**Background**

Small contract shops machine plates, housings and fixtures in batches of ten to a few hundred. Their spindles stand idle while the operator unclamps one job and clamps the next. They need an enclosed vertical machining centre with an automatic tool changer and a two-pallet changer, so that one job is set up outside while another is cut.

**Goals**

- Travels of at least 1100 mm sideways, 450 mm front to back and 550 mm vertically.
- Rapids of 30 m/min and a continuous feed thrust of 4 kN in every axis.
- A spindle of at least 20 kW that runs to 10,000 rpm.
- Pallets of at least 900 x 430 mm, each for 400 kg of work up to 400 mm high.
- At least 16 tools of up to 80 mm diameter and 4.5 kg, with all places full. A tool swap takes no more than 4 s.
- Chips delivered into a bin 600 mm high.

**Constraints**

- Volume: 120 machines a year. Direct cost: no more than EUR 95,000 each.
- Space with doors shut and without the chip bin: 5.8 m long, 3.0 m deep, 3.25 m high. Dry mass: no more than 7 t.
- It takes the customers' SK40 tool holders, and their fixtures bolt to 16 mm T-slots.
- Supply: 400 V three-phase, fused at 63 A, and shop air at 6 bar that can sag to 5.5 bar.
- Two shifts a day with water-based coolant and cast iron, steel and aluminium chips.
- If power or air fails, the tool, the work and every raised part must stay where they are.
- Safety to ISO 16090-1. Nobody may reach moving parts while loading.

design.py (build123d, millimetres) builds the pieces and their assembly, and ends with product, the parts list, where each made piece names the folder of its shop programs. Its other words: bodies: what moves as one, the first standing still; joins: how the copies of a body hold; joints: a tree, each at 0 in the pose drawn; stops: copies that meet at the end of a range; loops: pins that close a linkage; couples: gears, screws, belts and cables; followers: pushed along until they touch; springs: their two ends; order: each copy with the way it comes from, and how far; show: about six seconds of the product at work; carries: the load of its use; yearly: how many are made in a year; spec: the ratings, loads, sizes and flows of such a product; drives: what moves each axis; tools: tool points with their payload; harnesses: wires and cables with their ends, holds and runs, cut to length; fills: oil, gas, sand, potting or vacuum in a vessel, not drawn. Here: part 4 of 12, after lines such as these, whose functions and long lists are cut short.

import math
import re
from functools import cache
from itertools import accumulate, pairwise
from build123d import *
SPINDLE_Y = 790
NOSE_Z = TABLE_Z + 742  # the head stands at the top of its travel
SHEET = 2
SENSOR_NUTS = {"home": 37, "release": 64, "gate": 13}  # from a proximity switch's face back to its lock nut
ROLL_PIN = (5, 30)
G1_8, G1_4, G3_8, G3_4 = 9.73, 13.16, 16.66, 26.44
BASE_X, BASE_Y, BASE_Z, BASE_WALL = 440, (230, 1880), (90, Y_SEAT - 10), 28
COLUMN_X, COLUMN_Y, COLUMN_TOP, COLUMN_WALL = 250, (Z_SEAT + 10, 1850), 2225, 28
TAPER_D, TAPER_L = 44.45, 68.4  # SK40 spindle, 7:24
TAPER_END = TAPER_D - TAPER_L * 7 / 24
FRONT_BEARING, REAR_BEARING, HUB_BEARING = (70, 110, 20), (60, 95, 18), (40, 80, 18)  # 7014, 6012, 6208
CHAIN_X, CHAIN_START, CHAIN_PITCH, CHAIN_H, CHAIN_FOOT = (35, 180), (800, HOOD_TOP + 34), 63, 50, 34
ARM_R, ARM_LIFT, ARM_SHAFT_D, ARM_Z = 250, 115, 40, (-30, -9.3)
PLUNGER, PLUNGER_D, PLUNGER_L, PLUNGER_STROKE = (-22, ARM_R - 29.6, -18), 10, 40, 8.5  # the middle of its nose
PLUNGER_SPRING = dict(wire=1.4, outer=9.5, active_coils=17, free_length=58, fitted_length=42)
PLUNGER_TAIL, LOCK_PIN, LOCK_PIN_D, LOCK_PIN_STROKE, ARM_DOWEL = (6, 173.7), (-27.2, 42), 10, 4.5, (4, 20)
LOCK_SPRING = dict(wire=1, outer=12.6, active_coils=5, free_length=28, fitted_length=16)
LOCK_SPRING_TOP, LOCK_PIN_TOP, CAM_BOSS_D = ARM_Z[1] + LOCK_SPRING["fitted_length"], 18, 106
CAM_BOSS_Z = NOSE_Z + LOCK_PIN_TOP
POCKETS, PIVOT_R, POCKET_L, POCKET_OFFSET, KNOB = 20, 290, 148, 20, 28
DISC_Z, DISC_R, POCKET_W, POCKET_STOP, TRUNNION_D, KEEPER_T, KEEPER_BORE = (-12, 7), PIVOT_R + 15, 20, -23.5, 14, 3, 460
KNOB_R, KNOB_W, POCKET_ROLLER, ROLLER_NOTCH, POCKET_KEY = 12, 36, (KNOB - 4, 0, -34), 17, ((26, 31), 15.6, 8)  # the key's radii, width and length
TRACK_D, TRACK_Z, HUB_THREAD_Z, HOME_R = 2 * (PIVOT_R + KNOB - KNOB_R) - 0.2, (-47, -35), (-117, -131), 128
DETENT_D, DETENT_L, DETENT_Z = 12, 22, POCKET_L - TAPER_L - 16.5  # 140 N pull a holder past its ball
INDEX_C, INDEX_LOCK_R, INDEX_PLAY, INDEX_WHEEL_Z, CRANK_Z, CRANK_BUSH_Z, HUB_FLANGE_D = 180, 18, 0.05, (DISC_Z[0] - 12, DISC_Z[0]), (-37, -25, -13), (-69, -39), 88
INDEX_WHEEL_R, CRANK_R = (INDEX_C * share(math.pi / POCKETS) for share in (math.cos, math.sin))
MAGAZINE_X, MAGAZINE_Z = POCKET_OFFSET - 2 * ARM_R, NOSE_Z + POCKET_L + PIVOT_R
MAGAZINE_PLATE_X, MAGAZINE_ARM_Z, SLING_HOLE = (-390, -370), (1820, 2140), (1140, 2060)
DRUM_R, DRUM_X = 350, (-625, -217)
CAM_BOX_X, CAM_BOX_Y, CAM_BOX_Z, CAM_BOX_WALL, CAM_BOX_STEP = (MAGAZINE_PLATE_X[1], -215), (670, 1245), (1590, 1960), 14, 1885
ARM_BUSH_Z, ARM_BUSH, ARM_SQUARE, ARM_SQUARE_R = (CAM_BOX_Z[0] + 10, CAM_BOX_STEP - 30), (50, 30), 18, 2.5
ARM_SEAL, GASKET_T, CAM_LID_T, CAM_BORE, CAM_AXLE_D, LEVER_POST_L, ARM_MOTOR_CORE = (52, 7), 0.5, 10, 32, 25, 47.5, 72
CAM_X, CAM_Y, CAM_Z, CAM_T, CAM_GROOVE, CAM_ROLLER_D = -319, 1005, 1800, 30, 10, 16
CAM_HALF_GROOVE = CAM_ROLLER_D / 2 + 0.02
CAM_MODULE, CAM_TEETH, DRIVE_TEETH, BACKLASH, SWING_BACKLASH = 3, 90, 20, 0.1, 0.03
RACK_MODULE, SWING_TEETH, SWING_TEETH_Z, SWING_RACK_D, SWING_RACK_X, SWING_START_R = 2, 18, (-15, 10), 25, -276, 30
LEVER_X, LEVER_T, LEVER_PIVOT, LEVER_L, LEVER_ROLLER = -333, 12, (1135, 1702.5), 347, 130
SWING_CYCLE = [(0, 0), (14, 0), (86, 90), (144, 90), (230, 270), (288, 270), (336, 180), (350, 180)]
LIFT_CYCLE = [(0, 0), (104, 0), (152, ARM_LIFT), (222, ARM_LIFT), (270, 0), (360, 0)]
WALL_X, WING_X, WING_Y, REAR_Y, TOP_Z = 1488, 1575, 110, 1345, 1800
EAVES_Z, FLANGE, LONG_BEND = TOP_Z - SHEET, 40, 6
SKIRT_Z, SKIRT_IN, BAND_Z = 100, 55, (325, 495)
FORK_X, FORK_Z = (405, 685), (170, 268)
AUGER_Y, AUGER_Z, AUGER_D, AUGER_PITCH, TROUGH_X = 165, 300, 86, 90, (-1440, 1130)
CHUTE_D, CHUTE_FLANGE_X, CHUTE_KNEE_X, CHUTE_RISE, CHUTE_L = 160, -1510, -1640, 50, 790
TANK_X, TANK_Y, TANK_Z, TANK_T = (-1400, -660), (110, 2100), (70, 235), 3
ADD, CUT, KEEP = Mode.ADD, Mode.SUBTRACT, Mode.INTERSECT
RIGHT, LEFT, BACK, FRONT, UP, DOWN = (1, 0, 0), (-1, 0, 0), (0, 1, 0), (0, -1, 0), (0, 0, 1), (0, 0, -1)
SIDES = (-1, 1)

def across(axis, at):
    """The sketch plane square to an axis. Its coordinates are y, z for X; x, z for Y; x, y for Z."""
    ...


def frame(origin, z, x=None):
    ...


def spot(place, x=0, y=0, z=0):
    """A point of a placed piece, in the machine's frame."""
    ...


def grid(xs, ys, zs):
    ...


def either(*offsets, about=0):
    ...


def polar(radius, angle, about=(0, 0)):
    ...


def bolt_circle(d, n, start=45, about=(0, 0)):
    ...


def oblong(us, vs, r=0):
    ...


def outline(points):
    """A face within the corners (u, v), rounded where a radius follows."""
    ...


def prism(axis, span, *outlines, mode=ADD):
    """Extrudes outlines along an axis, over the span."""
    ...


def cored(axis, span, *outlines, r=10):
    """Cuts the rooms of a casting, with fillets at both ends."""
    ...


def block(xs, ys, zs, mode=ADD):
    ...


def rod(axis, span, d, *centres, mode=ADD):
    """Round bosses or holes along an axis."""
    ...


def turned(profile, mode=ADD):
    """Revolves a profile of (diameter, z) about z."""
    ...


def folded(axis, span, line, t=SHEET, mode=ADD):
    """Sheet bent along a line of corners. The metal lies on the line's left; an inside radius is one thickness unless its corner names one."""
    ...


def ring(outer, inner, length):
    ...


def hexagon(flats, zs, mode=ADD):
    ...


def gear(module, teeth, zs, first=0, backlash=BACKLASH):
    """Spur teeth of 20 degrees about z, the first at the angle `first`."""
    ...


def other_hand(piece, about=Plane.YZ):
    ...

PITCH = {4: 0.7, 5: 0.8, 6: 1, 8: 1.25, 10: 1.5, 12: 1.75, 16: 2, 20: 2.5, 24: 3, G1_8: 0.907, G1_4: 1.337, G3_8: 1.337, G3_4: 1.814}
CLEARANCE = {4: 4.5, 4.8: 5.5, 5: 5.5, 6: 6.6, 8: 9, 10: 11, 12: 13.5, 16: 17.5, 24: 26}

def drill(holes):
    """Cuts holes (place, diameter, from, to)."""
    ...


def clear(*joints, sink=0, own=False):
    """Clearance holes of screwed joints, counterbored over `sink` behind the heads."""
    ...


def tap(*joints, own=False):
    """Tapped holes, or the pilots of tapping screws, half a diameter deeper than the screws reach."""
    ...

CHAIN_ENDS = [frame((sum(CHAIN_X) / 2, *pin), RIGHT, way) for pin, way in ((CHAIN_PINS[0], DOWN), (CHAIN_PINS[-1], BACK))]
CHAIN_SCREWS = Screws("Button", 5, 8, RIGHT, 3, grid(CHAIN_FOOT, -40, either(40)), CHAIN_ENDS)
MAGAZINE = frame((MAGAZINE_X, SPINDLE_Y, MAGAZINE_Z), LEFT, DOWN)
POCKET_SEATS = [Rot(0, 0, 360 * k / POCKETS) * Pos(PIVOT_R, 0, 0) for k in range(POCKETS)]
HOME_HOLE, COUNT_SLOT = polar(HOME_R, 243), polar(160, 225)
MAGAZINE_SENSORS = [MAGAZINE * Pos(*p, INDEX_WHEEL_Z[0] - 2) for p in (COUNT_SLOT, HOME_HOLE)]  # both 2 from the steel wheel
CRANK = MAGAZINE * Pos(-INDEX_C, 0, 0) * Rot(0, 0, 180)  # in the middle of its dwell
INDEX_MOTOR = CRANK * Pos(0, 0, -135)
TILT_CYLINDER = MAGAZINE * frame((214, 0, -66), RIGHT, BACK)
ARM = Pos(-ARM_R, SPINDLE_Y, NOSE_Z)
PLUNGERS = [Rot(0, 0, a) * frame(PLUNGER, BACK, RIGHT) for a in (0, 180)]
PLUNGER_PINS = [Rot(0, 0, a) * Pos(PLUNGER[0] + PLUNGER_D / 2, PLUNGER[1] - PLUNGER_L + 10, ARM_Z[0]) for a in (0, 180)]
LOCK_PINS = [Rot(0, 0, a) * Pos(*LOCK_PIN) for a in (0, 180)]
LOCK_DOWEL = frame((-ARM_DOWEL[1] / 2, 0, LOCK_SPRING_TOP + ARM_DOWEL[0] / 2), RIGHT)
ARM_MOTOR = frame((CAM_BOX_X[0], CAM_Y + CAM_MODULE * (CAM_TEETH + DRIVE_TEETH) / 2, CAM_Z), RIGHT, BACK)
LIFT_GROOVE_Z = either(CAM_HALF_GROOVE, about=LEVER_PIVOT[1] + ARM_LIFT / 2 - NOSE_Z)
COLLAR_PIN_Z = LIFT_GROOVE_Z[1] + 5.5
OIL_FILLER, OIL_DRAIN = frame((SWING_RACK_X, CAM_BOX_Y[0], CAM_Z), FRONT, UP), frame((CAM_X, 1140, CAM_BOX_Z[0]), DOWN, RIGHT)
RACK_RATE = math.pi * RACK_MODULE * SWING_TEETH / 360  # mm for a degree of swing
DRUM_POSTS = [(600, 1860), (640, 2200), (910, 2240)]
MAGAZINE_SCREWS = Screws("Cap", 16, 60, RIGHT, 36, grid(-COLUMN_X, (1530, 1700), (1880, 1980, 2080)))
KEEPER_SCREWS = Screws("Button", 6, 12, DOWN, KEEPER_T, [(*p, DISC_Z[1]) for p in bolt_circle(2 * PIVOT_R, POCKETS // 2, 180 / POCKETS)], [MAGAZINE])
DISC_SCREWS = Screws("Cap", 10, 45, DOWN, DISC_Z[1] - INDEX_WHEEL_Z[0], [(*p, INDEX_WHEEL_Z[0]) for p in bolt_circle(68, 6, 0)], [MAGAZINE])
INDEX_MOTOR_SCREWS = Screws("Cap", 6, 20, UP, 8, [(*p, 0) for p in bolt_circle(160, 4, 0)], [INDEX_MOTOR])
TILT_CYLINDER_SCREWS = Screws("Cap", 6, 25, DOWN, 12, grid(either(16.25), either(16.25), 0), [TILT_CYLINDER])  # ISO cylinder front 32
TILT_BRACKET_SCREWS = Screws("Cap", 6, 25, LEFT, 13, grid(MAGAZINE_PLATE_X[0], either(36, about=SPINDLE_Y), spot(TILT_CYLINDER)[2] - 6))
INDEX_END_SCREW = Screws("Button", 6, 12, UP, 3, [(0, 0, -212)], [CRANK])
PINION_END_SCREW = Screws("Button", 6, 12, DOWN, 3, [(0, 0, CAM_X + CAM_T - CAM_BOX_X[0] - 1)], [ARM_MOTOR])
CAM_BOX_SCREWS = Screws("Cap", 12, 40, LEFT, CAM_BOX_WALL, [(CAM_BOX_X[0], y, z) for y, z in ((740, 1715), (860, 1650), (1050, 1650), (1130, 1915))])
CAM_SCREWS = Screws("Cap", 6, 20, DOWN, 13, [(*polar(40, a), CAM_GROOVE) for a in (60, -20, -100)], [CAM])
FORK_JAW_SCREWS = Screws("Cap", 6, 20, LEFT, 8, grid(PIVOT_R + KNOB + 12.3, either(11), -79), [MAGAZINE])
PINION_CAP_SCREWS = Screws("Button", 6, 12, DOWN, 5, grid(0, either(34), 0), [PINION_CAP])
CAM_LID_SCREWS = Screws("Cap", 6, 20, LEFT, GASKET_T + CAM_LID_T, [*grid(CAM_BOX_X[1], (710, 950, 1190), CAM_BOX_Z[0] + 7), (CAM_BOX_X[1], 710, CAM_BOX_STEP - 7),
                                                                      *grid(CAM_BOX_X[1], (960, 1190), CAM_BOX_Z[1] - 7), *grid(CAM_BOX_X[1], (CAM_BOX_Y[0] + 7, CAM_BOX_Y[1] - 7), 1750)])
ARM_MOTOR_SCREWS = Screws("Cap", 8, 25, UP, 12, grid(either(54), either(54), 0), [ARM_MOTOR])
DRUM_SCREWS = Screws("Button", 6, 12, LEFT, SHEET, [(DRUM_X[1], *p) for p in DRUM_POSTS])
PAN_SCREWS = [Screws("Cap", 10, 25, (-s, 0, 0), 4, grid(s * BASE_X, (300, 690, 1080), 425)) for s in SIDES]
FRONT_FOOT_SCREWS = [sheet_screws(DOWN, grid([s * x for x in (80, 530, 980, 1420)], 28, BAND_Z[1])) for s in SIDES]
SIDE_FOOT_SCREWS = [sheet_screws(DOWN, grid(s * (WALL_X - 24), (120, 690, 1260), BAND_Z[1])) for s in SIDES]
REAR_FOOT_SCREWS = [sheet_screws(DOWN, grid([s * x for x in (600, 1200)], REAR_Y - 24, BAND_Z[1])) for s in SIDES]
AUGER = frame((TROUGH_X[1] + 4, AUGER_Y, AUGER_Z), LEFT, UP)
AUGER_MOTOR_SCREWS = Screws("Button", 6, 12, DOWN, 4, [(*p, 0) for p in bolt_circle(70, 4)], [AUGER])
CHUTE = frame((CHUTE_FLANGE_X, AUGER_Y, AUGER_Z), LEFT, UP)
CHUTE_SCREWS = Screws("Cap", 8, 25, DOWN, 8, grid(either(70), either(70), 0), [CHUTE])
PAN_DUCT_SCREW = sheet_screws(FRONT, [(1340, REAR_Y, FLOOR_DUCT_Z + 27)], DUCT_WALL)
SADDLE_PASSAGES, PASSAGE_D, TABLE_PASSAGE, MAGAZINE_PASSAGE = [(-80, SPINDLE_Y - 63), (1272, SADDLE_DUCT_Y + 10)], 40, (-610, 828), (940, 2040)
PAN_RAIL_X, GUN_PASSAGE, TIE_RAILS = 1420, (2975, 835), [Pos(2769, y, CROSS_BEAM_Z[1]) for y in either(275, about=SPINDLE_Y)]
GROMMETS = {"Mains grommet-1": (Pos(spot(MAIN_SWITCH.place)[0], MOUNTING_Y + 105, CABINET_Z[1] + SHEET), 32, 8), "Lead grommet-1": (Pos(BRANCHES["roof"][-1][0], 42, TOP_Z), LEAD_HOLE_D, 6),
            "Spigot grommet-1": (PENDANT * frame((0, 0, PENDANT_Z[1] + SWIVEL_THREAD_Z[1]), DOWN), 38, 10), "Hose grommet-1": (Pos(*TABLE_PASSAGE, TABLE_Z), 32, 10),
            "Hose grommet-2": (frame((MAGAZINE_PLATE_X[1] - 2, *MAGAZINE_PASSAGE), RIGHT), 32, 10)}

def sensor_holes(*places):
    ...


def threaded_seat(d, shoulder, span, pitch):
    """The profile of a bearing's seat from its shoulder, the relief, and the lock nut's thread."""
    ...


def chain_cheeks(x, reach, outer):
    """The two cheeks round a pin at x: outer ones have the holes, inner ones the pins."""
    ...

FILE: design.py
def make_chain_end(outer):
    with BuildPart() as end:
        block((CHAIN_FOOT - 3, CHAIN_FOOT), (-50, CHAIN_H / 2), either((CHAIN_X[1] - CHAIN_X[0]) / 2))
        chain_cheeks(0, CHAIN_FOOT, outer)
        glands(("Chain head end-1", "Chain fixed end-1")[outer], CHAIN_ENDS[outer])
        clear(CHAIN_SCREWS, own=True)
    return end.part


# ---------------------------------------------------------------- tool changer


@cache
def magazine_frame_casting():
    (left, right), (low, high), hub = (MAGAZINE_PLATE_X[0] + 2, MAGAZINE_PLATE_X[1] - 2), MAGAZINE_ARM_Z, (SPINDLE_Y, MAGAZINE_Z)
    rim, crank = MAGAZINE_X - TRACK_Z[1], spot(CRANK)[1:]
    with BuildPart() as casting:
        rod("X", (rim, right), TRACK_D + 8, hub)  # the rim that keeps the pockets level
        rod("X", (rim, left), TRACK_D - 24, hub, mode=CUT)
        block((MAGAZINE_X, left), either(21, about=SPINDLE_Y), (1600, 1750), CUT)
        prism("X", (left, right), [(720, 1630), (1080, 1630), (1080, 1880, 8), (1250, 1880), (1250, low), (1750, low), (1750, high), (720, high)])
        prism("Z", (high - 25, high), [(right, 900), (-COLUMN_X - 30, 1300), (right, 1300)])  # rib
        prism("Z", MAGAZINE_ARM_Z, [(right, 1250), (-COLUMN_X - 30, 1280), (-COLUMN_X - 30, 1470), (-COLUMN_X, 1485), (-COLUMN_X, 1750), (right, 1750)])
        cored("X", (rim, -COLUMN_X - 38), oblong((1495, 1730), (low + 20, high - 20), 15))
        cored("X", (rim, -COLUMN_X - 50), oblong((1292, 1475), (low + 20, high - 20), 15))
        rod("X", (MAGAZINE_X + 40, MAGAZINE_X + 118), 110, hub)
        rod("X", (MAGAZINE_X - CRANK_BUSH_Z[1], left), 56, crank)
        rod("X", (right, spot(INDEX_MOTOR)[0]), 180, crank)
        rod("X", (right, spot(INDEX_MOTOR)[0]), 136, crank, mode=CUT)
        rod("X", (right, DRUM_X[1]), 26, *DRUM_POSTS)
        rod("X", (right, CAM_BOX_X[0]), 38, *[spot(p)[1:] for p in CAM_BOX_SCREWS.all])
        for x, *centre in (spot(place, z=-SENSOR_NUTS["home"] - 4) for place in MAGAZINE_SENSORS):
            rod("X", (x, left), 28, centre)
        block((MAGAZINE_PLATE_X[0], left), either(50, about=SPINDLE_Y), either(12, about=spot(TILT_BRACKET_SCREWS.all[0])[2]))
        rod("X", (MAGAZINE_X, DRUM_X[1]), 72, hub, mode=CUT)
        rod("X", (left, right), 50, SLING_HOLE, mode=CUT)
    return casting.part


def make_magazine_frame():
    with BuildPart() as plate:
        add(magazine_frame_casting())
        with Locations(MAGAZINE * Pos(0, 0, TRACK_Z[0])):
            add(ring(TRACK_D + 10, TRACK_D, TRACK_Z[1] - TRACK_Z[0]), mode=CUT)
        for xs in ((MAGAZINE_X, MAGAZINE_X + 58), (MAGAZINE_X + 98, DRUM_X[1])):  # housing seats 6208
            rod("X", xs, HUB_BEARING[1], (SPINDLE_Y, MAGAZINE_Z), mode=CUT)
        drill([(CRANK, CAM_BORE, *CRANK_BUSH_Z), (CRANK, 28, -135, CRANK_BUSH_Z[0])])
        sensor_holes(*MAGAZINE_SENSORS)
        rod("X", MAGAZINE_PLATE_X, GROMMETS["Hose grommet-2"][1], MAGAZINE_PASSAGE, mode=CUT)
        clear(MAGAZINE_SCREWS, TILT_BRACKET_SCREWS, sink=7)
        tap(INDEX_MOTOR_SCREWS, CAM_BOX_SCREWS, DRUM_SCREWS)
    return plate.part


def make_magazine_shaft():
    with BuildPart() as shaft:
        turned([(0, 0), (38, 0), (39.97, -1), (39.97, INDEX_WHEEL_Z[0]), (HUB_FLANGE_D, INDEX_WHEEL_Z[0]), (HUB_FLANGE_D, -37), (50, -37), (50, -40), *threaded_seat(HUB_BEARING[0], -40, HUB_THREAD_Z, 1.5),
                (28, HUB_THREAD_Z[1]), (28, -135), (0, -135)])
        tap(DISC_SCREWS, own=True)
    return shaft.part


WHEEL_HOLDING = bolt_circle(200, 5, 54)


def make_index_wheel():
    half = CAM_ROLLER_D / 2 + INDEX_PLAY
    slot = across("Z", INDEX_WHEEL_Z[0]) * outline(oblong((INDEX_C - CRANK_R - half - 1, INDEX_C + 20), either(half), half - 1))
    with BuildPart() as wheel:
        turned(oblong((HUB_BEARING[0], 2 * INDEX_WHEEL_R), INDEX_WHEEL_Z))
        extrude([Rot(0, 0, 360 * (k + 0.5) / POCKETS) * slot for k in range(POCKETS)], INDEX_WHEEL_Z[1] - INDEX_WHEEL_Z[0], mode=CUT)
        rod("Z", INDEX_WHEEL_Z, 2 * (INDEX_LOCK_R + INDEX_PLAY), *bolt_circle(2 * INDEX_C, POCKETS, 0), mode=CUT)  # the crank's crescent locks it in these
        rod("Z", INDEX_WHEEL_Z, 16, HOME_HOLE, mode=CUT)
        rod("Z", INDEX_WHEEL_Z, 9, *WHEEL_HOLDING, mode=CUT)  # it is screwed down by these for milling
        clear(DISC_SCREWS, own=True)
    return wheel.part


def make_index_crank():
    back, face, tip = CRANK_Z
    with BuildPart() as crank:
        turned([(0, tip), (2 * INDEX_LOCK_R, tip), (2 * INDEX_LOCK_R, face), (72, face), (72, back), (CAM_AXLE_D, back), (CAM_AXLE_D, -134), (CAM_AXLE_D - 1, -135), (18, -135), (18, -211), (16, -212), (0, -212)])
        rod("Z", (face, tip), 2 * INDEX_WHEEL_R + 2.4, (INDEX_C, 0), mode=CUT)  # the wheel turns past the crescent
        rod("Z", (back, face), 6, (CRANK_R, 0), mode=CUT)
        prism("X", (5.5, 10), oblong(either(3), (-200, -150), 2.9), mode=CUT)  # keyed shaft 18
        tap(INDEX_END_SCREW, own=True)
    return crank.part


def make_magazine_key():
    with BuildPart() as key:
        prism("X", (5.5, 11.5), oblong(either(3), (-200, -150), 2.9))
    return key.part


@cache
def make_end_washer():
    return ring(28, 6.4, 2)


def cut_at_pockets(zs, *outlines):
    for points in outlines:
        extrude([place * across("Z", zs[0]).location * outline(points) for place in POCKET_SEATS], zs[1] - zs[0], dir=UP, mode=CUT)


def make_magazine_disc():  # a pocket's lever swings in a slot and stops at its end, and its trunnions lie in a seat across it
    half, r = POCKET_W / 2 + 0.1, TRUNNION_D / 2 + 0.05
    with BuildPart() as disc:
        turned(oblong((HUB_BEARING[0], 2 * DISC_R), DISC_Z))
        cut_at_pockets(DISC_Z, oblong((POCKET_STOP, KNOB), either(half)), oblong((POCKET_STOP, POCKET_STOP + 10), either(half + 5), 4.5))
        cut_at_pockets((-r, DISC_Z[1]), oblong(either(r), either(KNOB_W / 2 + 4.5), 4.5))
        rod("Z", DISC_Z, 130, *bolt_circle(300, 5, 18), mode=CUT)
        clear(DISC_SCREWS, own=True)
        tap(KEEPER_SCREWS, own=True)
    return disc.part


def make_pocket_keeper():  # it closes the trunnions' seats
    zs = (DISC_Z[1], DISC_Z[1] + KEEPER_T)
    with BuildPart() as keeper:
        turned(oblong((KEEPER_BORE, 2 * DISC_R), zs))
        cut_at_pockets(zs, oblong((POCKET_STOP - 4, KNOB), either(POCKET_W / 2 + 0.5), 1.5))
        clear(KEEPER_SCREWS, own=True)
    return keeper.part


@cache
def make_dowel(d, length):
    with BuildPart() as pin:
        rod("Z", (0, length), d)
    return pin.part


POCKET_BORE = [(0, 50), (19.8, 50), (20.4, 74), (24.2, 74), (TAPER_END, POCKET_L - TAPER_L), (TAPER_D, POCKET_L), (0, POCKET_L)]  # takes an SK40 holder


@cache
def pocket_core():
    with BuildPart() as core:
        turned(POCKET_BORE)
    return core.part


@cache
def roller_notch():
    with BuildPart() as notch:
        extrude(across("Z", POCKET_ROLLER[2]) * outline(oblong(either(KNOB_R + 2, about=KNOB), either(ROLLER_NOTCH / 2))), KNOB_R, dir=DOWN, taper=-1)
    return notch.part


@cache
def make_tool_pocket(cored=False):  # its roller runs on the frame's rim, and the fork tips it by the knob on either side. The mould parts at y = 0
    lever = [(-32, 48), (POCKET_STOP, 16), (POCKET_STOP, 3), (-6, -12.5, 6), (5, -12.5), (KNOB - 3.75, -KNOB - 3.75), (KNOB + 3.75, 3.75 - KNOB), (12.5, -5), (12.5, 6, 6), (-8, 48)]
    hollow = [(-28.9, 49), (POCKET_STOP + 3.2, 16.5), (POCKET_STOP + 3.2, 4.4), (-4.6, -9.5, 3), (6.7, -9.5), (15.6, -18.4, 1.2), (18.4, -15.6, 1.2), (9.5, -6.7), (9.5, 5.3, 3), (-12, 49)]
    knob, (stud, _, seat), (key_r, key_w, key_l) = Pos(KNOB, -KNOB), POCKET_ROLLER, POCKET_KEY
    with BuildPart() as cup:
        turned([(0, 46.5), (27.4, 47), (28.6, 66), (32.6, 74), (33, POCKET_L - TAPER_L), (51.4, POCKET_L - 4.5), (66, POCKET_L - 3.5), (66, POCKET_L), (0, POCKET_L)])
        prism("Y", either(1.5), [(-14, 50), (14, 50), (30, POCKET_L - 2), (-30, POCKET_L - 2)])  # ribs
        extrude(Plane.XZ * Pos(0, DETENT_Z) * Face(Wire.make_circle(9.8)), DETENT_L + 10, taper=1)
        extrude([across("Z", POCKET_L) * outline(oblong(either(key_w / 2), [s * r for r in key_r], 1.5)) for s in SIDES], key_l, taper=1)  # they enter the holder's drive slots
    with BuildPart() as recess:  # it leaves a rim, a boss round the pivot, and a web for the roller's stud
        extrude(Plane.XZ.offset(1.8) * outline(hollow), 9, taper=-1)
        extrude(Plane.XZ.offset(5) * knob * outline([(-8, -3, 1), (8, -3, 1), (7, 8, 5), (-8.5, 8.5, 3.5)]), KNOB_W / 2, taper=-1)
        extrude(Plane.XZ.offset(1.8) * knob * outline([(1.5, -2.8, 1), (7.6, -2.8, 1), (6.8, 7.6, 4), (1.5, 7.6, 1)]), 4, taper=-1)
        for floor, start in ((1.8, 11.5), (5, 6)):  # the neck's groove steps over the stud and opens into the knob
            extrude(Plane.XZ.offset(floor) * knob * Rot(0, 0, 135) * outline(oblong((start, 19), either(1.7), 1.5)), KNOB_W / 2, taper=-0.6)
        extrude(Plane.XZ.offset(ROLLER_NOTCH / 2 + 3.2) * knob * Face(Wire.make_circle(KNOB_R - 2.5)), KNOB_W / 2, taper=-1)
        extrude(Plane.XZ * Face(Wire.make_circle(7.6)), 11, taper=1, mode=CUT)
    with BuildPart() as pocket:
        extrude(Plane.XZ * outline(lever), POCKET_W / 2, both=True, taper=0.6)
        extrude(Plane.XZ * knob * Face(Wire.make_circle(KNOB_R + 0.1)), KNOB_W / 2, both=True, taper=0.6)
        extrude(Plane.XZ * Face(Wire.make_circle(TRUNNION_D / 2 + 0.1)), KNOB_W / 2, both=True, taper=0.6)
        add([recess.part, recess.part.mirror(Plane.XZ), roller_notch()], mode=CUT)
        with Locations((-POCKET_OFFSET, 0, 0)):
            add(cup.part)
            add(pocket_core(), mode=CUT)
        extrude(Plane.XZ * Face(Wire.make_circle(3.8)), KNOB_W / 2, both=True, taper=-0.6, mode=CUT)
        extrude(Plane.XZ.offset(DETENT_L + 10) * Pos(-POCKET_OFFSET, DETENT_Z) * Face(Wire.make_circle((DETENT_D - cored * PITCH[DETENT_D]) / 2)), -DETENT_L - 10, taper=0.6 * cored, mode=CUT)
        rod("Z", (seat, seat + 15), 6 - cored * PITCH[6], (stud, 0), mode=CUT)
    return pocket.part


@cache
def make_pocket_detent():  # its ball holds the pull stud's head
    with BuildPart() as detent:
        turned([(0, -DETENT_L), (DETENT_D, -DETENT_L), (DETENT_D, -1), (DETENT_D - 2, 0), (0, 0)])
        with Locations((0, 0, -1.5)):
            Sphere(4)
        block(either(DETENT_D / 2), either(1), (-DETENT_L, 2 - DETENT_L), CUT)
    return detent.part


def make_tilt_fork():
    middle, throat = PIVOT_R + KNOB, (-56, -25)
    with BuildPart() as fork:
        block((middle - 22, spot(FORK_JAW_SCREWS.own[0])[0]), either(20), (-91.5, -25))
        prism("Z", throat, [(middle + x, y) for x, y in ((22, -20), (22, 20), (-12.8, 20), (-12.2, 11), (-12.2, -11), (-12.8, -20))], mode=CUT)  # the knobs pass on their circle
        block((middle - 22, middle), either(ROLLER_NOTCH / 2), throat, CUT)  # the roller tips into this slot
        rod("X", (middle - 22, middle + 22), 10, (0, -66), mode=CUT)  # rod end M10x1.25
        tap(FORK_JAW_SCREWS, own=True)
    return fork.part


def make_fork_jaw():
    seat = spot(FORK_JAW_SCREWS.own[0])[0]
    with BuildPart() as jaw:
        prism("X", (seat, seat + FORK_JAW_SCREWS.grip), oblong(either(20), (-88, -25), 3))
        clear(FORK_JAW_SCREWS, own=True)
    return jaw.part


def make_tilt_bracket():  # ISO cylinder front 32
    x, y, top = spot(TILT_CYLINDER)
    with BuildPart() as bracket:
        block((x - 26, MAGAZINE_PLATE_X[0]), either(45, about=y), (top - 12, top))
        rod("Z", (top - 12, top), 31, (x, y), mode=CUT)
        clear(TILT_CYLINDER_SCREWS)
        tap(TILT_BRACKET_SCREWS)
    return bracket.part


def make_air_cylinder(stroke, lock=0, ends=94, cap=28):  # ISO cylinder 32; z = 0 at its front face, or at that of the rod lock before it
    length = lock + ends + stroke
    with BuildPart() as barrel:
        rod("Z", (-length, 0), 37)
        for zs in ((-length, cap - length), (-cap - lock, 0)):
            prism("Z", zs, oblong(either(23.5), either(23.5), 5))
        if lock:
            rod("Y", (-70, 0), 30, (0, -lock / 2))  # its spring clamps the rod until air lets it go
        rod("Z", (0, 18), 30)
        rod("Z", (-16, 0), 6, *[p[:2] for p in grid(either(16.25), either(16.25), 0)], mode=CUT)
        rod("Z", (cap - length, 18), 12.1, mode=CUT)
    return barrel.part


def make_air_rod(stroke, lock=0, ends=94, cap=28):  # run out
    inner = cap - ends - lock
    with BuildPart() as piston_rod:
        turned([(0, inner), (12, inner), (12, 26 + stroke), (10, 26 + stroke), (10, 48 + stroke), (0, 48 + stroke)])
    return piston_rod.part


def make_index_motor_case():  # worm box 040
    with BuildPart() as case:
        rod("Z", (-8, 0), 180)
        prism("Z", (-78, 0), oblong((-70, 50), either(45), 15))
        rod("Y", (-100, 0), 46, (-40, -39))
        rod("Y", (-280, -97), 120, (-40, -39))
        rod("Z", (-78, 0), 30.1, mode=CUT)
        sockets("Index motor case-1", INDEX_MOTOR)
        clear(INDEX_MOTOR_SCREWS, own=True)
    return case.part


def make_index_motor_sleeve():
    with BuildPart() as sleeve:
        turned(oblong((18, 30), (-78, 0)))
        block((0, 11.8), either(3), (-78, 0), CUT)
    return sleeve.part


def cam_box_outline(inset):
    (front, rear), (low, high), r = CAM_BOX_Y, CAM_BOX_Z, 26 - inset
    return [(front + inset, low + inset, r), (rear - inset, low + inset, r), (rear - inset, high - inset, r), (925 + inset / 2, high - inset, r), (860 + inset / 2, CAM_BOX_STEP - inset, 12), (front + inset, CAM_BOX_STEP - inset, r)]

@cache
def cam_box_casting():
    (back, face), ys, lug = CAM_BOX_X, either(38, about=SPINDLE_Y), (SWING_RACK_X, CAM_Y)
    with BuildPart() as case:
        prism("X", CAM_BOX_X, cam_box_outline(0))
        cored("X", (back + CAM_BOX_WALL, face + 10), cam_box_outline(CAM_BOX_WALL), r=2.5)
        prism("X", (back, face - 1), oblong(ys, (CAM_BOX_Z[0], ARM_BUSH_Z[0] + ARM_BUSH[1]), 8))
        prism("X", (SWING_RACK_X - 10, face - 1), oblong((ys[0] - 4, ys[1] + 4), (CAM_Z - 20, CAM_BOX_STEP - 4), 8))
        prism("Y", (CAM_BOX_Y[0] + 4, 845), oblong(either(22, about=SWING_RACK_X), either(20, about=CAM_Z), 10))
        prism("X", either(10, about=lug[0]), [(lug[1] + y, CAM_BOX_Z[1] + z, r) for y, z, r in ((-60, -2, 0), (60, -2, 0), (34, 80, 30), (-34, 80, 30))])
        rod("X", either(10, about=lug[0]), 40, (lug[1], CAM_BOX_Z[1] + 40), mode=CUT)  # for a sling
        rod("Z", (CAM_BOSS_Z, CAM_BOX_Z[0]), 68, spot(ARM)[:2])
        rod("Z", (CAM_BOSS_Z, CAM_BOSS_Z + 16), CAM_BOSS_D, spot(ARM)[:2])  # it presses the arm's lock pins down
        rod("X", (back, CAM_X - 0.1), 56, (CAM_Y, CAM_Z))
        rod("X", (back, LEVER_X - 0.1), 36, LEVER_PIVOT)
        rod("X", (back, back + CAM_BOX_WALL), ARM_MOTOR_CORE, spot(ARM_MOTOR)[1:], mode=CUT)
        for zs in ((CAM_BOSS_Z, ARM_BUSH_Z[0] + ARM_BUSH[1]), (CAM_Z - 10, CAM_BOX_STEP)):  # both bosses of the arm's shaft are cored
            rod("Z", zs, 36, spot(ARM)[:2], mode=CUT)
    return case.part


def make_cam_box():
    shaft, back, wall = spot(ARM)[:2], CAM_BOX_X[0], CAM_BOX_X[0] + CAM_BOX_WALL
    with BuildPart() as case:
        add(cam_box_casting())
        rod("X", (wall, CAM_X), CAM_AXLE_D, (CAM_Y, CAM_Z), mode=CUT)
        rod("X", (wall, LEVER_X), 12, LEVER_PIVOT, mode=CUT)
        rod("X", (back, wall), 80, spot(ARM_MOTOR)[1:], mode=CUT)
        for z in ARM_BUSH_Z:
            rod("Z", (z, z + ARM_BUSH[1]), ARM_BUSH[0], shaft, mode=CUT)
        rod("Z", (CAM_BOSS_Z, ARM_BUSH_Z[0]), ARM_SEAL[0], shaft, mode=CUT)
        rod("Z", (CAM_Z - 15.1, CAM_BOX_STEP), 44, shaft, mode=CUT)
        rod("Z", (CAM_Z - 20, CAM_Z), 24, shaft, mode=CUT)
        rod("Y", (CAM_BOX_Y[0], 845), SWING_RACK_D, (SWING_RACK_X, CAM_Z), mode=CUT)
        drill([(OIL_FILLER, G3_4, -17, 0), (OIL_DRAIN, G3_4, -CAM_BOX_WALL, 0)])  # G3/4 ports
        clear(CAM_BOX_SCREWS)
        tap(CAM_LID_SCREWS, ARM_MOTOR_SCREWS, PINION_CAP_SCREWS)
    return case.part


@cache
def make_oil_plug(port):
    with BuildPart() as plug:
        turned([(0, -12), (port, -12), (port, 0), (round(port + 5), 0), (round(port + 5), 4), (0, 4)])
        hexagon(round(port / 2.2), (-3, 4), CUT)
    return plug.part


def make_lid_gasket():
    xs = (CAM_BOX_X[1], CAM_BOX_X[1] + GASKET_T)
    with BuildPart() as gasket:
        prism("X", xs, cam_box_outline(0))
        prism("X", xs, cam_box_outline(CAM_BOX_WALL), mode=CUT)
        clear(CAM_LID_SCREWS)
    return gasket.part


def make_cam_box_lid():
    seat = CAM_BOX_X[1] + GASKET_T
    with BuildPart() as lid:
        prism("X", (seat, seat + CAM_LID_T), cam_box_outline(0))
        rod("X", (seat, seat + 7.5), 20, (CAM_Y, CAM_Z), mode=CUT)
        clear(CAM_LID_SCREWS)
    return lid.part


def arm_motion(cycle, angle):
    """The arm's swing or drop at an angle of the cam; each move is harmonic."""
    a, b = next((a, b) for a, b in pairwise(cycle) if angle <= b[0] or b is cycle[-1])
    return a[1] + (b[1] - a[1]) * (1 - math.cos(math.pi * (angle - a[0]) / (b[0] - a[0]))) / 2


def swing_track(angle):
    return Vector(-SWING_START_R - RACK_RATE * arm_motion(SWING_CYCLE, angle), 0).rotate(Axis.Z, -angle)


def lift_track(angle):
    rise = math.degrees(math.asin((ARM_LIFT / 2 - arm_motion(LIFT_CYCLE, angle)) / LEVER_L))
    return (Vector(*polar(LEVER_ROLLER, 180 - rise, LEVER_PIVOT)) - Vector(CAM_Y, CAM_Z)).rotate(Axis.Z, -angle)


def flanks(track, last):
    """Points on the inner and the outer flank of the groove in which a roller's centre follows the track."""
    angles = range(0, last + 1, 2)
    ways = [(track(a + 0.01) - track(a - 0.01)).normalized() * CAM_HALF_GROOVE for a in angles]
    return [[track(a) + Vector(-way.Y, way.X) * s for a, way in zip(angles, ways)] for s in SIDES]


def lift_faces():
    return [Face(Wire([Edge.make_spline(flank, periodic=True)])) for flank in flanks(lift_track, 358)]


def swing_faces():
    """What lies within the swing groove's inner flank, and within its outer one."""
    (inner, outer), last = flanks(swing_track, SWING_CYCLE[-1][0]), swing_track(SWING_CYCLE[-1][0])
    onward = last.normalized().rotate(Axis.Z, -90)
    end, heel = last + onward * CAM_HALF_GROOVE, inner[0] - Vector(5.2, 8.8)
    within = [Edge.make_spline(inner), Edge.make_line(inner[-1], heel), Edge.make_tangent_arc(inner[0], FRONT, heel)]
    without = [Edge.make_spline(outer), Edge.make_tangent_arc(outer[-1], onward, end), Edge.make_line(end, outer[0])]
    return [Pos(0, 0, CAM_T - CAM_GROOVE) * Face(Wire(edges)) for edges in (within, without)]


CAM_HOLDING = [polar(116, angle) for angle in (0, 12, 180, 210)]


def make_cam():  # its two pockets give the grooves' outer flanks
    with BuildPart() as cam:
        gear(CAM_MODULE, CAM_TEETH, (0, CAM_T), 180 / CAM_TEETH)
        extrude([lift_faces()[1], swing_faces()[1]], CAM_GROOVE, dir=UP, mode=CUT)
        rod("Z", (0, CAM_T), CAM_BORE, mode=CUT)
        rod("Z", (0, CAM_T), 7, *CAM_HOLDING, mode=CUT)  # it is screwed down by these for milling
        clear(CAM_SCREWS, own=True)
    return cam.part


def make_lift_insert():
    with BuildPart() as insert:
        extrude(lift_faces()[0], CAM_GROOVE, dir=UP)
        rod("Z", (0, CAM_T), CAM_BORE, mode=CUT)
        tap(CAM_SCREWS, own=True)
    return insert.part


def make_swing_insert():
    with BuildPart() as insert:
        extrude(swing_faces()[0], CAM_GROOVE, dir=UP)
        rod("Z", (0, CAM_T), CAM_BORE, mode=CUT)
        clear(CAM_SCREWS, sink=7, own=True)
    return insert.part


def make_cam_bush():
    return ring(CAM_BORE + 0.04, CAM_AXLE_D + 0.08, CAM_T)


def make_cam_axle():
    foot, face, fit = CAM_BOX_X[0] + CAM_BOX_WALL - CAM_X, CAM_BOX_X[1] - CAM_X, CAM_AXLE_D + 0.03
    with BuildPart() as axle:
        turned([(0, foot), (fit - 2, foot), (fit, foot + 3), (fit, CAM_T + 0.1), (31, CAM_T + 0.1), (31, face), (19.97, face), (19.97, face + 6), (18, face + 7), (0, face + 7)])
    return axle.part


def make_drive_pinion():  # keyed bore 22
    with BuildPart() as pinion:
        gear(CAM_MODULE, DRIVE_TEETH, (0, CAM_T))
        rod("Z", (0, CAM_T), 22, mode=CUT)
        block((0, 13.8), either(3), (0, CAM_T), CUT)
    return pinion.part


def make_arm_motor_shaft():
    seat = CAM_X - CAM_BOX_X[0]
    with BuildPart() as shaft:
        turned([(0, -80), (30, -80), (30, seat), (22, seat), (22, seat + CAM_T - 1), (0, seat + CAM_T - 1)])
        prism("X", (6, 13.5), oblong(either(3), (seat + 1, seat + 26), 2.9))  # its key
        tap(PINION_END_SCREW, own=True)
    return shaft.part


def make_swing_rack():
    step, lean, roller = math.pi * RACK_MODULE, math.tan(math.radians(20)), CAM_Y - SWING_START_R - SPINDLE_Y
    pitch = -ARM_R - RACK_MODULE * SWING_TEETH / 2 - SWING_RACK_X
    gap = [(pitch + rise, s * (step / 4 + SWING_BACKLASH / 2 + rise * lean)) for rise, s in ((-1.25 * RACK_MODULE, -1), (RACK_MODULE, -1), (RACK_MODULE, 1), (-1.25 * RACK_MODULE, 1))]
    with BuildPart() as rack:
        rod("Y", (-18, roller + 12), SWING_RACK_D - 0.05)
        prism("Z", either(SWING_RACK_D), oblong((pitch + RACK_MODULE, SWING_RACK_D), (-18, roller + 12)), oblong((-SWING_RACK_D, -11), either(12, about=roller)), mode=CUT)
        prism("Z", either(SWING_RACK_D), *[[(x, y + k * step) for x, y in gap] for k in range(-2, 17)], mode=CUT)
        rod("X", either(SWING_RACK_D), 6, (roller, 0), mode=CUT)
    return rack.part


def make_swing_pinion():  # the arm's shaft slides through its square bore
    neck, top = SWING_TEETH_Z[1], CAM_BOX_STEP - CAM_Z - 0.1
    with BuildPart() as pinion:
        gear(RACK_MODULE, SWING_TEETH, SWING_TEETH_Z, backlash=SWING_BACKLASH)
        turned([(0, neck), (30, neck), (30, neck + 20), (ARM_SHAFT_D, neck + 20), (ARM_SHAFT_D, top - 1), (ARM_SHAFT_D - 2, top), (0, top)])
        rod("Z", (neck, top), 24, mode=CUT)
        prism("Z", SWING_TEETH_Z, oblong(either(ARM_SQUARE / 2), either(ARM_SQUARE / 2), ARM_SQUARE_R), mode=CUT)
    return pinion.part


def make_pinion_cap():
    with BuildPart() as cap:
        turned([(24, 0), (82, 0), (82, 5), (30, 5), (30, 48), (0, 48), (0, 44), (24, 44)])
        block(either(32), either(41), (0, 48), KEEP)
        clear(PINION_CAP_SCREWS, own=True)
    return cap.part


def make_lift_lever():
    with BuildPart() as lever:
        prism("Z", (0, LEVER_T), [(-18, -17, 16), (LEVER_ROLLER, -22, 100), (LEVER_L + 13, -13, 12), (LEVER_L + 13, 13, 12), (LEVER_ROLLER, 22, 100), (-18, 17, 16)])
        for d, x in ((16, 0), (6, LEVER_ROLLER), (12, LEVER_L)):
            rod("Z", (0, LEVER_T), d, (x, 0), mode=CUT)
    return lever.part


def make_lever_post():  # it carries the roller out to the arm's shaft
    with BuildPart() as post:
        hexagon(22, (0, LEVER_POST_L))
        turned([(0, -LEVER_T), (9.4, -LEVER_T), (12, 1.3 - LEVER_T), (12, -3), (9.4, -3), (9.4, 0), (0, 0)])
        rod("Z", (LEVER_POST_L - 16, LEVER_POST_L), 6, mode=CUT)
    return post.part


def make_lever_screw():
    with BuildPart() as screw:
        turned([(0, -18), (12, -18), (12, -0.1), (15.96, -0.1), (15.96, LEVER_T + 0.1), (24, LEVER_T + 0.1), (24, LEVER_T + 11), (0, LEVER_T + 11)])
        hexagon(8, (LEVER_T + 5, LEVER_T + 11), CUT)
    return screw.part


@cache
def make_cam_roller():
    with BuildPart() as roller:
        turned([(0, -12), (6, -12), (6, 0), (11, 0), (11, 1), (CAM_ROLLER_D, 1), (CAM_ROLLER_D, 11), (0, 11)])
    return roller.part


def make_arm_motor_case():
    with BuildPart() as case:
        prism("Z", (-12, 0), oblong(either(72), either(72), 10))
        turned([(0, -290), (120, -290), (136, -280), (136, -100), (120, -90), (120, 0), (79.96, 0), (79.96, 4), (0, 4)])
        rod("Z", (-80.1, 4), 30.1, mode=CUT)
        sockets("Arm motor case-1", ARM_MOTOR)
        clear(ARM_MOTOR_SCREWS, own=True)
    return case.part


@cache
def make_arm_bush():
    return ring(ARM_BUSH[0] + 0.04, ARM_SHAFT_D + 0.05, ARM_BUSH[1])


def make_arm_seal():
    d, wide = ARM_SEAL
    with BuildPart() as seal:
        turned([(ARM_SHAFT_D + 2, 0), (d, 0), (d, wide), (d - 3, wide), (d - 3, 2), (ARM_SHAFT_D + 4, 2), (ARM_SHAFT_D + 3, wide - 1), (ARM_SHAFT_D, wide - 1), (ARM_SHAFT_D, wide - 3)])
    return seal.part


def make_arm_shaft():
    (low, high), top = LIFT_GROOVE_Z, CAM_Z + 10 + ARM_LIFT - NOSE_Z
    with BuildPart() as shaft:
        turned([(0, -46), (ARM_SHAFT_D - 2, -46), (ARM_SHAFT_D, -45), (ARM_SHAFT_D, low - 1.5), (ARM_SHAFT_D - 1, low), (24.6, low), (24.6, high), (21.98, high), (21.98, top - 2), (19, top), (0, top)])
        with Locations((0, 0, top)), PolarLocations(ARM_SQUARE - 0.02, 4):  # the square
            Box(ARM_SQUARE, ARM_SQUARE, 2 * (top - high - 14), mode=CUT)
        rod("X", either(ARM_SHAFT_D), ROLL_PIN[0], (0, COLLAR_PIN_Z), mode=CUT)
    return shaft.part


def make_lift_collar():  # the arm hangs by it on the lever's roller
    with BuildPart() as collar:
        turned(oblong((22, ARM_SHAFT_D - 0.5), (LIFT_GROOVE_Z[1], 2 * COLLAR_PIN_Z - LIFT_GROOVE_Z[1])))
        rod("X", either(ARM_SHAFT_D), ROLL_PIN[0], (0, COLLAR_PIN_Z), mode=CUT)
    return collar.part


def make_arm_locking_ring():  # locking ring 40
    with BuildPart() as clamp:
        turned(oblong((ARM_SHAFT_D, 65), (-40, -20)))
        rod("Z", (-46, -40), 9, *bolt_circle(52.5, 14, 0))
        prism("Z", (-46, -43), *[bolt_circle(5.8, 6, 0, p) for p in bolt_circle(52.5, 14, 0)], mode=CUT)
        block(either(0.5), (0, 33), (-40, -20), CUT)  # its rings are slit
    return clamp.part


def make_double_arm():  # its jaws take an SK40 holder
    half = [(48, -110), (32, 70 - ARM_R), (32, 34 - ARM_R), (8, -ARM_R), (8, -46 - ARM_R, 4), (-48, -46 - ARM_R, 35)]
    seats = [(0, s * ARM_R) for s in SIDES]
    with BuildPart() as arm:
        prism("Z", ARM_Z, half + [(-p[0], -p[1], *p[2:]) for p in half])
        rod("Z", (-40, ARM_Z[1]), 87)
        for d, zs in ((63.7, (ARM_Z[0], -12.9)), (56.5, ARM_Z)):  # the seat, and the ridge that enters the holder's groove
            rod("Z", zs, d, *seats, mode=CUT)
            prism("Z", zs, *[[(-s * x, s * (ARM_R + y)) for x, y in ((0, -d / 2), (60, -d / 2 - 10), (60, d / 2), (0, d / 2))] for s in SIDES], mode=CUT)
        prism("Z", ARM_Z, *[[(s * x, s * (ARM_R + y)) for x, y in ((25.6, -6.5), (33, -7.8), (33, 7.8), (25.6, 6.5))] for s in SIDES])  # keys
        prism("Z", ARM_Z, *[oblong((s * 20, s * 36), either(4.6, about=s * ARM_R + y), 4.5) for s in SIDES for y in either(11.6)], mode=CUT)  # reliefs beside them
        prism("Z", ARM_Z, *[oblong(either(22, about=s * 11), either(8, about=s * y), 7) for s in SIDES for y in (70, 102, 134, 166)], mode=CUT)
        rod("Z", (-40, -20), 65, mode=CUT)
        rod("Z", (-20, 0), ARM_SHAFT_D + 0.05, mode=CUT)
        drill([(place, PLUNGER_D, -PLUNGER_L - PLUNGER_SPRING["fitted_length"], 5) for place in PLUNGERS] + [(place, ARM_DOWEL[0], 0, 25) for place in PLUNGER_PINS])
        with Locations(*[place * Pos(0, 0, -PLUNGER_L - PLUNGER_SPRING["fitted_length"] - 1.5) for place in PLUNGERS]):
            Cone(0, PLUNGER_D / 2, 3, mode=CUT)  # the drill's point
        drill([(place, PLUNGER_TAIL[0] + 0.5, -PLUNGER_TAIL[1] - PLUNGER_STROKE - 1.8, 0) for place in PLUNGERS])
        drill([(place, LOCK_PIN_D, *ARM_Z) for place in LOCK_PINS])
    return arm.part


@cache
def make_arm_plunger():  # it snaps behind the holder's flange
    d, neck, (tail, long) = PLUNGER_D - 0.06, (8 - PLUNGER_L, 12 + PLUNGER_STROKE - PLUNGER_L), PLUNGER_TAIL
    with BuildPart() as plunger:
        turned([(0, -long), (tail, -long), (tail, -PLUNGER_L), (d, -PLUNGER_L), (d, neck[0]), (5.8, neck[0]), (5.8, neck[1]), (d, neck[1]), (d, 4.5, 4.5), (0, 4.5)])
    return plunger.part


def coil_spring(wire, outer, fitted_length, **_):
    return ring(outer, outer - 2 * wire, fitted_length)


def make_plunger_spring():
    return coil_spring(**PLUNGER_SPRING)


def make_lock_spring():
    return coil_spring(**LOCK_SPRING)


@cache
def make_lock_pin():  # pressed down, it lets the plunger's tail pass its neck; its spring lifts it by a cross pin
    d, head, (low, high) = LOCK_PIN_D - 0.06, ARM_Z[0] - LOCK_PIN_STROKE, either(3.5, about=PLUNGER[2])
    with BuildPart() as pin:
        turned([(0, head - 2.5), (12.6, head - 2.5), (12.6, head), (d, head), (d, low), (4, low), (4, high), (d, high), (d, LOCK_PIN_TOP, 3), (0, LOCK_PIN_TOP)])
        drill([(LOCK_DOWEL, ARM_DOWEL[0], 0, ARM_DOWEL[1])])
    return pin.part


def make_drum_band():
    hub = (SPINDLE_Y, MAGAZINE_Z)
    with BuildPart() as band:
        rod("X", DRUM_X, 2 * DRUM_R, hub)
        rod("X", DRUM_X, 2 * (DRUM_R - SHEET), hub, mode=CUT)
        prism("X", DRUM_X, [hub, *[polar(2 * DRUM_R, a, hub) for a in (210, 270, 330, 390)]], mode=CUT)
    return band.part


def make_drum_side():
    xs = (DRUM_X[1], DRUM_X[1] + SHEET)
    with BuildPart() as side:
        rod("X", xs, 2 * DRUM_R, (SPINDLE_Y, MAGAZINE_Z))
        prism("X", xs, [(400, 1600), (1200, 1600), (1200, CAM_BOX_Z[1] + 4), (920, CAM_BOX_Z[1] + 4, 5), (858, CAM_BOX_STEP + 4, 5), (CAM_BOX_Y[0] - 4, CAM_BOX_STEP + 4, 5), (CAM_BOX_Y[0] - 4, TOP_Z + 5), (400, TOP_Z + 5)], mode=CUT)
        clear(DRUM_SCREWS)
    return side.part


# ---------------------------------------------------------------- chip pan, auger and chute

PAN_SECTION = [(WALL_X - SKIRT_IN, SKIRT_Z), (WALL_X, BAND_Z[0]), (WALL_X, BAND_Z[1])]
BEFORE_SKIRT = [(0, BAND_Z[1]), (SHEET, BAND_Z[1]), (SHEET + 0.1, BAND_Z[0] + 1), (SKIRT_IN + SHEET + 0.2, SKIRT_Z), (SKIRT_IN + SHEET + 0.2, 0), (0, 0)]


def make_pan_front():
    with BuildPart() as pan:
        folded("X", either(WALL_X), [(FLANGE, BAND_Z[1]), (0, BAND_Z[1], LONG_BEND), (0, BAND_Z[0], LONG_BEND), (SKIRT_IN, SKIRT_Z)])
        prism("Y", (0, 2 * SKIRT_IN), PAN_SECTION + [(-x, z) for x, z in PAN_SECTION[::-1]], mode=KEEP)
        lean = math.atan2(SKIRT_IN, BAND_Z[0] - SKIRT_Z)
        with Locations(*[Pos(x, (BAND_Z[0] - sum(FORK_Z) / 2) * math.tan(lean), sum(FORK_Z) / 2) * Rot(math.degrees(lean), 0, 0) for x in either(sum(FORK_X) / 2)]):
            Box(FORK_X[1] - FORK_X[0], 20, FORK_Z[1] - FORK_Z[0], mode=CUT)
        tap(*FRONT_FOOT_SCREWS)
    return pan.part


@cache
def make_pan_right():
    with BuildPart() as pan:
        folded("Y", (SHEET, REAR_Y), [*PAN_SECTION, (WALL_X - FLANGE, BAND_Z[1])])
        prism("X", (0, WALL_X), BEFORE_SKIRT, mode=CUT)
        prism("X", (0, WALL_X), *[oblong(ys, (BAND_Z[1] - 5, TOP_Z)) for ys in ((0, FLANGE + 0.5), (REAR_Y - FLANGE - 0.5, REAR_Y))],
              [(0, BAND_Z[1] - 10), (10, BAND_Z[1]), (0, BAND_Z[1])], mode=CUT)
        tap(SIDE_FOOT_SCREWS[1])
    return pan.part


def make_pan_left():
    with BuildPart() as pan:
        add(other_hand(make_pan_right()))
        drill([(Pos(10 - WALL_X, AUGER_Y, AUGER_Z) * Rot(0, 83, 0), 98, -30, 30)])  # for the spout
    return pan.part


def pan_floor_z(y):
    return 330 + 90 * (y - BASE_Y[0] + 1) / (REAR_Y - BASE_Y[0] + 1)


PAN_RAILS = [frame((PAN_RAIL_X, y, pan_floor_z(y)), (0, pan_floor_z(1) - pan_floor_z(0), -1), LEFT) for y in (960, 560)]  # tie rails under the floor


@cache
def pan_floor():
    with BuildPart() as floor:
        folded("X", (BASE_X + 4, WALL_X - SHEET), [*[(y, pan_floor_z(y)) for y in (BASE_Y[0] - 1, REAR_Y)], (REAR_Y, BAND_Z[1]), (REAR_Y - FLANGE, BAND_Z[1])])
        tap(REAR_FOOT_SCREWS[1])
    return floor.part


def make_pan_floor_right():
    with BuildPart() as floor:
        add(pan_floor())
        tap(PAN_DUCT_SCREW)
    return floor.part


def make_pan_floor_left():
    return other_hand(pan_floor())


@cache
def make_pan_cheek():
    with BuildPart() as cheek:
        prism("X", either(2), [(BASE_Y[0], 320), (REAR_Y, 380), (REAR_Y, BASE_Z[1]), (BASE_Y[0], BASE_Z[1])])
        rod("X", either(2), CLEARANCE[10], *[spot(p)[1:] for p in PAN_SCREWS[1].all], mode=CUT)
    return cheek.part


def make_chip_trough():
    r = AUGER_D / 2 + 1
    (front, rear), low = either(r + SHEET, about=AUGER_Y), AUGER_Z - r - SHEET
    with BuildPart() as trough:
        folded("X", TROUGH_X, [(SHEET, 400), (front, 335, LONG_BEND), (front, low, r), (rear, low, r), (rear, 329, LONG_BEND), (BASE_Y[0] - 1.2, 330)])
        prism("Z", (low, AUGER_Z), *[oblong((x, x + 40), either(2.5, about=AUGER_Y)) for x in range(TANK_X[0] + 50, TANK_X[1] - 80, 50)], mode=CUT)  # the coolant drains here
    return trough.part


def pan_dam(x, side, t):
    """A wing folded from a trough's end, along the edge of the pan's floor: it turns the coolant back to the trough"""
    y, (low, high) = BASE_Y[0] - 1, (330, 408)
    block(either(t, about=x), (y - 2 * t, y), (low - t, high + t), CUT)
    folded("Z", (low, high), [(side * (WALL_X - SHEET - 0.3), y), (x, y), (x, y - 20)][::side], t)


def make_trough_end_left():
    with BuildPart() as end:
        folded("Y", (SHEET, BASE_Y[0] - 2), [(TROUGH_X[0], 240), (TROUGH_X[0], 420), (SHEET - WALL_X, 420)])
        pan_dam(TROUGH_X[0], -1, SHEET)
        prism("X", (-WALL_X, 0), BEFORE_SKIRT, mode=CUT)
        rod("X", (-WALL_X, 0), AUGER_D + 2, (AUGER_Y, AUGER_Z), mode=CUT)
    return end.part


def make_trough_end_right():  # it carries and roofs the auger's motor
    with BuildPart() as end:
        folded("Y", (SHEET, BASE_Y[0] - 2), [(WALL_X - SHEET - 0.3, 440), (TROUGH_X[1], 420), (TROUGH_X[1], 240)], 4)
        pan_dam(TROUGH_X[1], 1, 4)
        prism("X", (0, WALL_X), BEFORE_SKIRT, mode=CUT)
        rod("X", (0, WALL_X), 24, (AUGER_Y, AUGER_Z), mode=CUT)
        clear(AUGER_MOTOR_SCREWS)
    return end.part


def make_spout():
    return ring(95, 89, TROUGH_X[0] - SHEET - CHUTE_FLANGE_X - 8)


def make_spout_flange():
    with BuildPart() as flange:
        prism("Z", (-8, 0), oblong(either(85), either(85), 15))
        rod("Z", (-8, 0), 89, mode=CUT)
        tap(CHUTE_SCREWS, own=True)
    return flange.part


def make_chute_flange():
    with BuildPart() as flange:
        prism("Z", (0, 8), oblong(either(85), either(85), 15))
        rod("Z", (0, 8), 120, mode=CUT)
        clear(CHUTE_SCREWS, own=True)
    return flange.part


CHUTE_KNEE = CHUTE * Pos(0, 0, CHUTE_FLANGE_X - CHUTE_KNEE_X)
CHUTE_RISER = CHUTE_KNEE * Rot(0, CHUTE_RISE, 0)
MITRE = CHUTE_D * math.tan(math.radians(CHUTE_RISE / 2))
CHUTE_OUTLET = oblong(either(45), (CHUTE_L - 170, CHUTE_L - 15), 12)


def make_chute_stub():
    with BuildPart() as stub:
        turned(oblong((CHUTE_D - 2 * SHEET, CHUTE_D), (CHUTE_KNEE_X - CHUTE_FLANGE_X + 8, MITRE)))
        prism("Y", either(CHUTE_D), [(-CHUTE_D, MITRE), (CHUTE_D, -MITRE), (CHUTE_D, MITRE)], mode=CUT)
    return stub.part


def make_chute_riser():
    with BuildPart() as riser:
        turned(oblong((CHUTE_D - 2 * SHEET, CHUTE_D), (-MITRE, CHUTE_L)))
        prism("Y", either(CHUTE_D), [(-CHUTE_D, -MITRE), (CHUTE_D, -MITRE), (CHUTE_D, MITRE)], mode=CUT)
        prism("X", (-CHUTE_D, 0), CHUTE_OUTLET, mode=CUT)
    return riser.part


def make_chute_cap():
    with BuildPart() as cap:
        rod("Z", (0, SHEET), CHUTE_D)
    return cap.part


AUGER_L, AUGER_BAR, AUGER_TURNS = TROUGH_X[1] - CHUTE_KNEE_X - 60, 16, 10  # its last two turns run in the closed spout and stub, and push the chips up the chute
AUGER_COIL_R, AUGER_SHOULDER = (AUGER_D - AUGER_BAR) / 2 + 0.05, 64


def make_auger_hub():
    with BuildPart() as hub:
        turned([(20.05, 12), (54, 12), (54, AUGER_SHOULDER), (47.9, AUGER_SHOULDER), (47.9, 84), (0, 84), (0, 62), (20.05, 62)])
        rod("X", either(27), 8, (0, 36), mode=CUT)
    return hub.part


def make_auger_core():
    return ring(AUGER_D - 2 * AUGER_BAR, 48, AUGER_L)


@cache
def make_auger_flight():
    with BuildPart() as flight:
        with BuildLine() as path:
            coil = Helix(AUGER_PITCH, AUGER_TURNS * AUGER_PITCH, AUGER_COIL_R)
        with BuildSketch(Plane(coil @ 0, z_dir=BACK)):
            Circle(AUGER_BAR / 2)
        sweep(path=path.line, is_frenet=True)
    return flight.part


def make_auger_motor_case():
    with BuildPart() as case:
        turned([(0, -220), (104, -220), (120, -210), (120, -80), (104, -72), (104, 0), (20.1, 0), (20.1, -60.1), (0, -60.1)])
        sockets("Auger motor case-1", AUGER)
        tap(AUGER_MOTOR_SCREWS, own=True)
    return case.part


def make_auger_motor_shaft():
    with BuildPart() as shaft:
        rod("Z", (-60, 56), 20)
        rod("X", either(10), 8, (0, 36), mode=CUT)
    return shaft.part
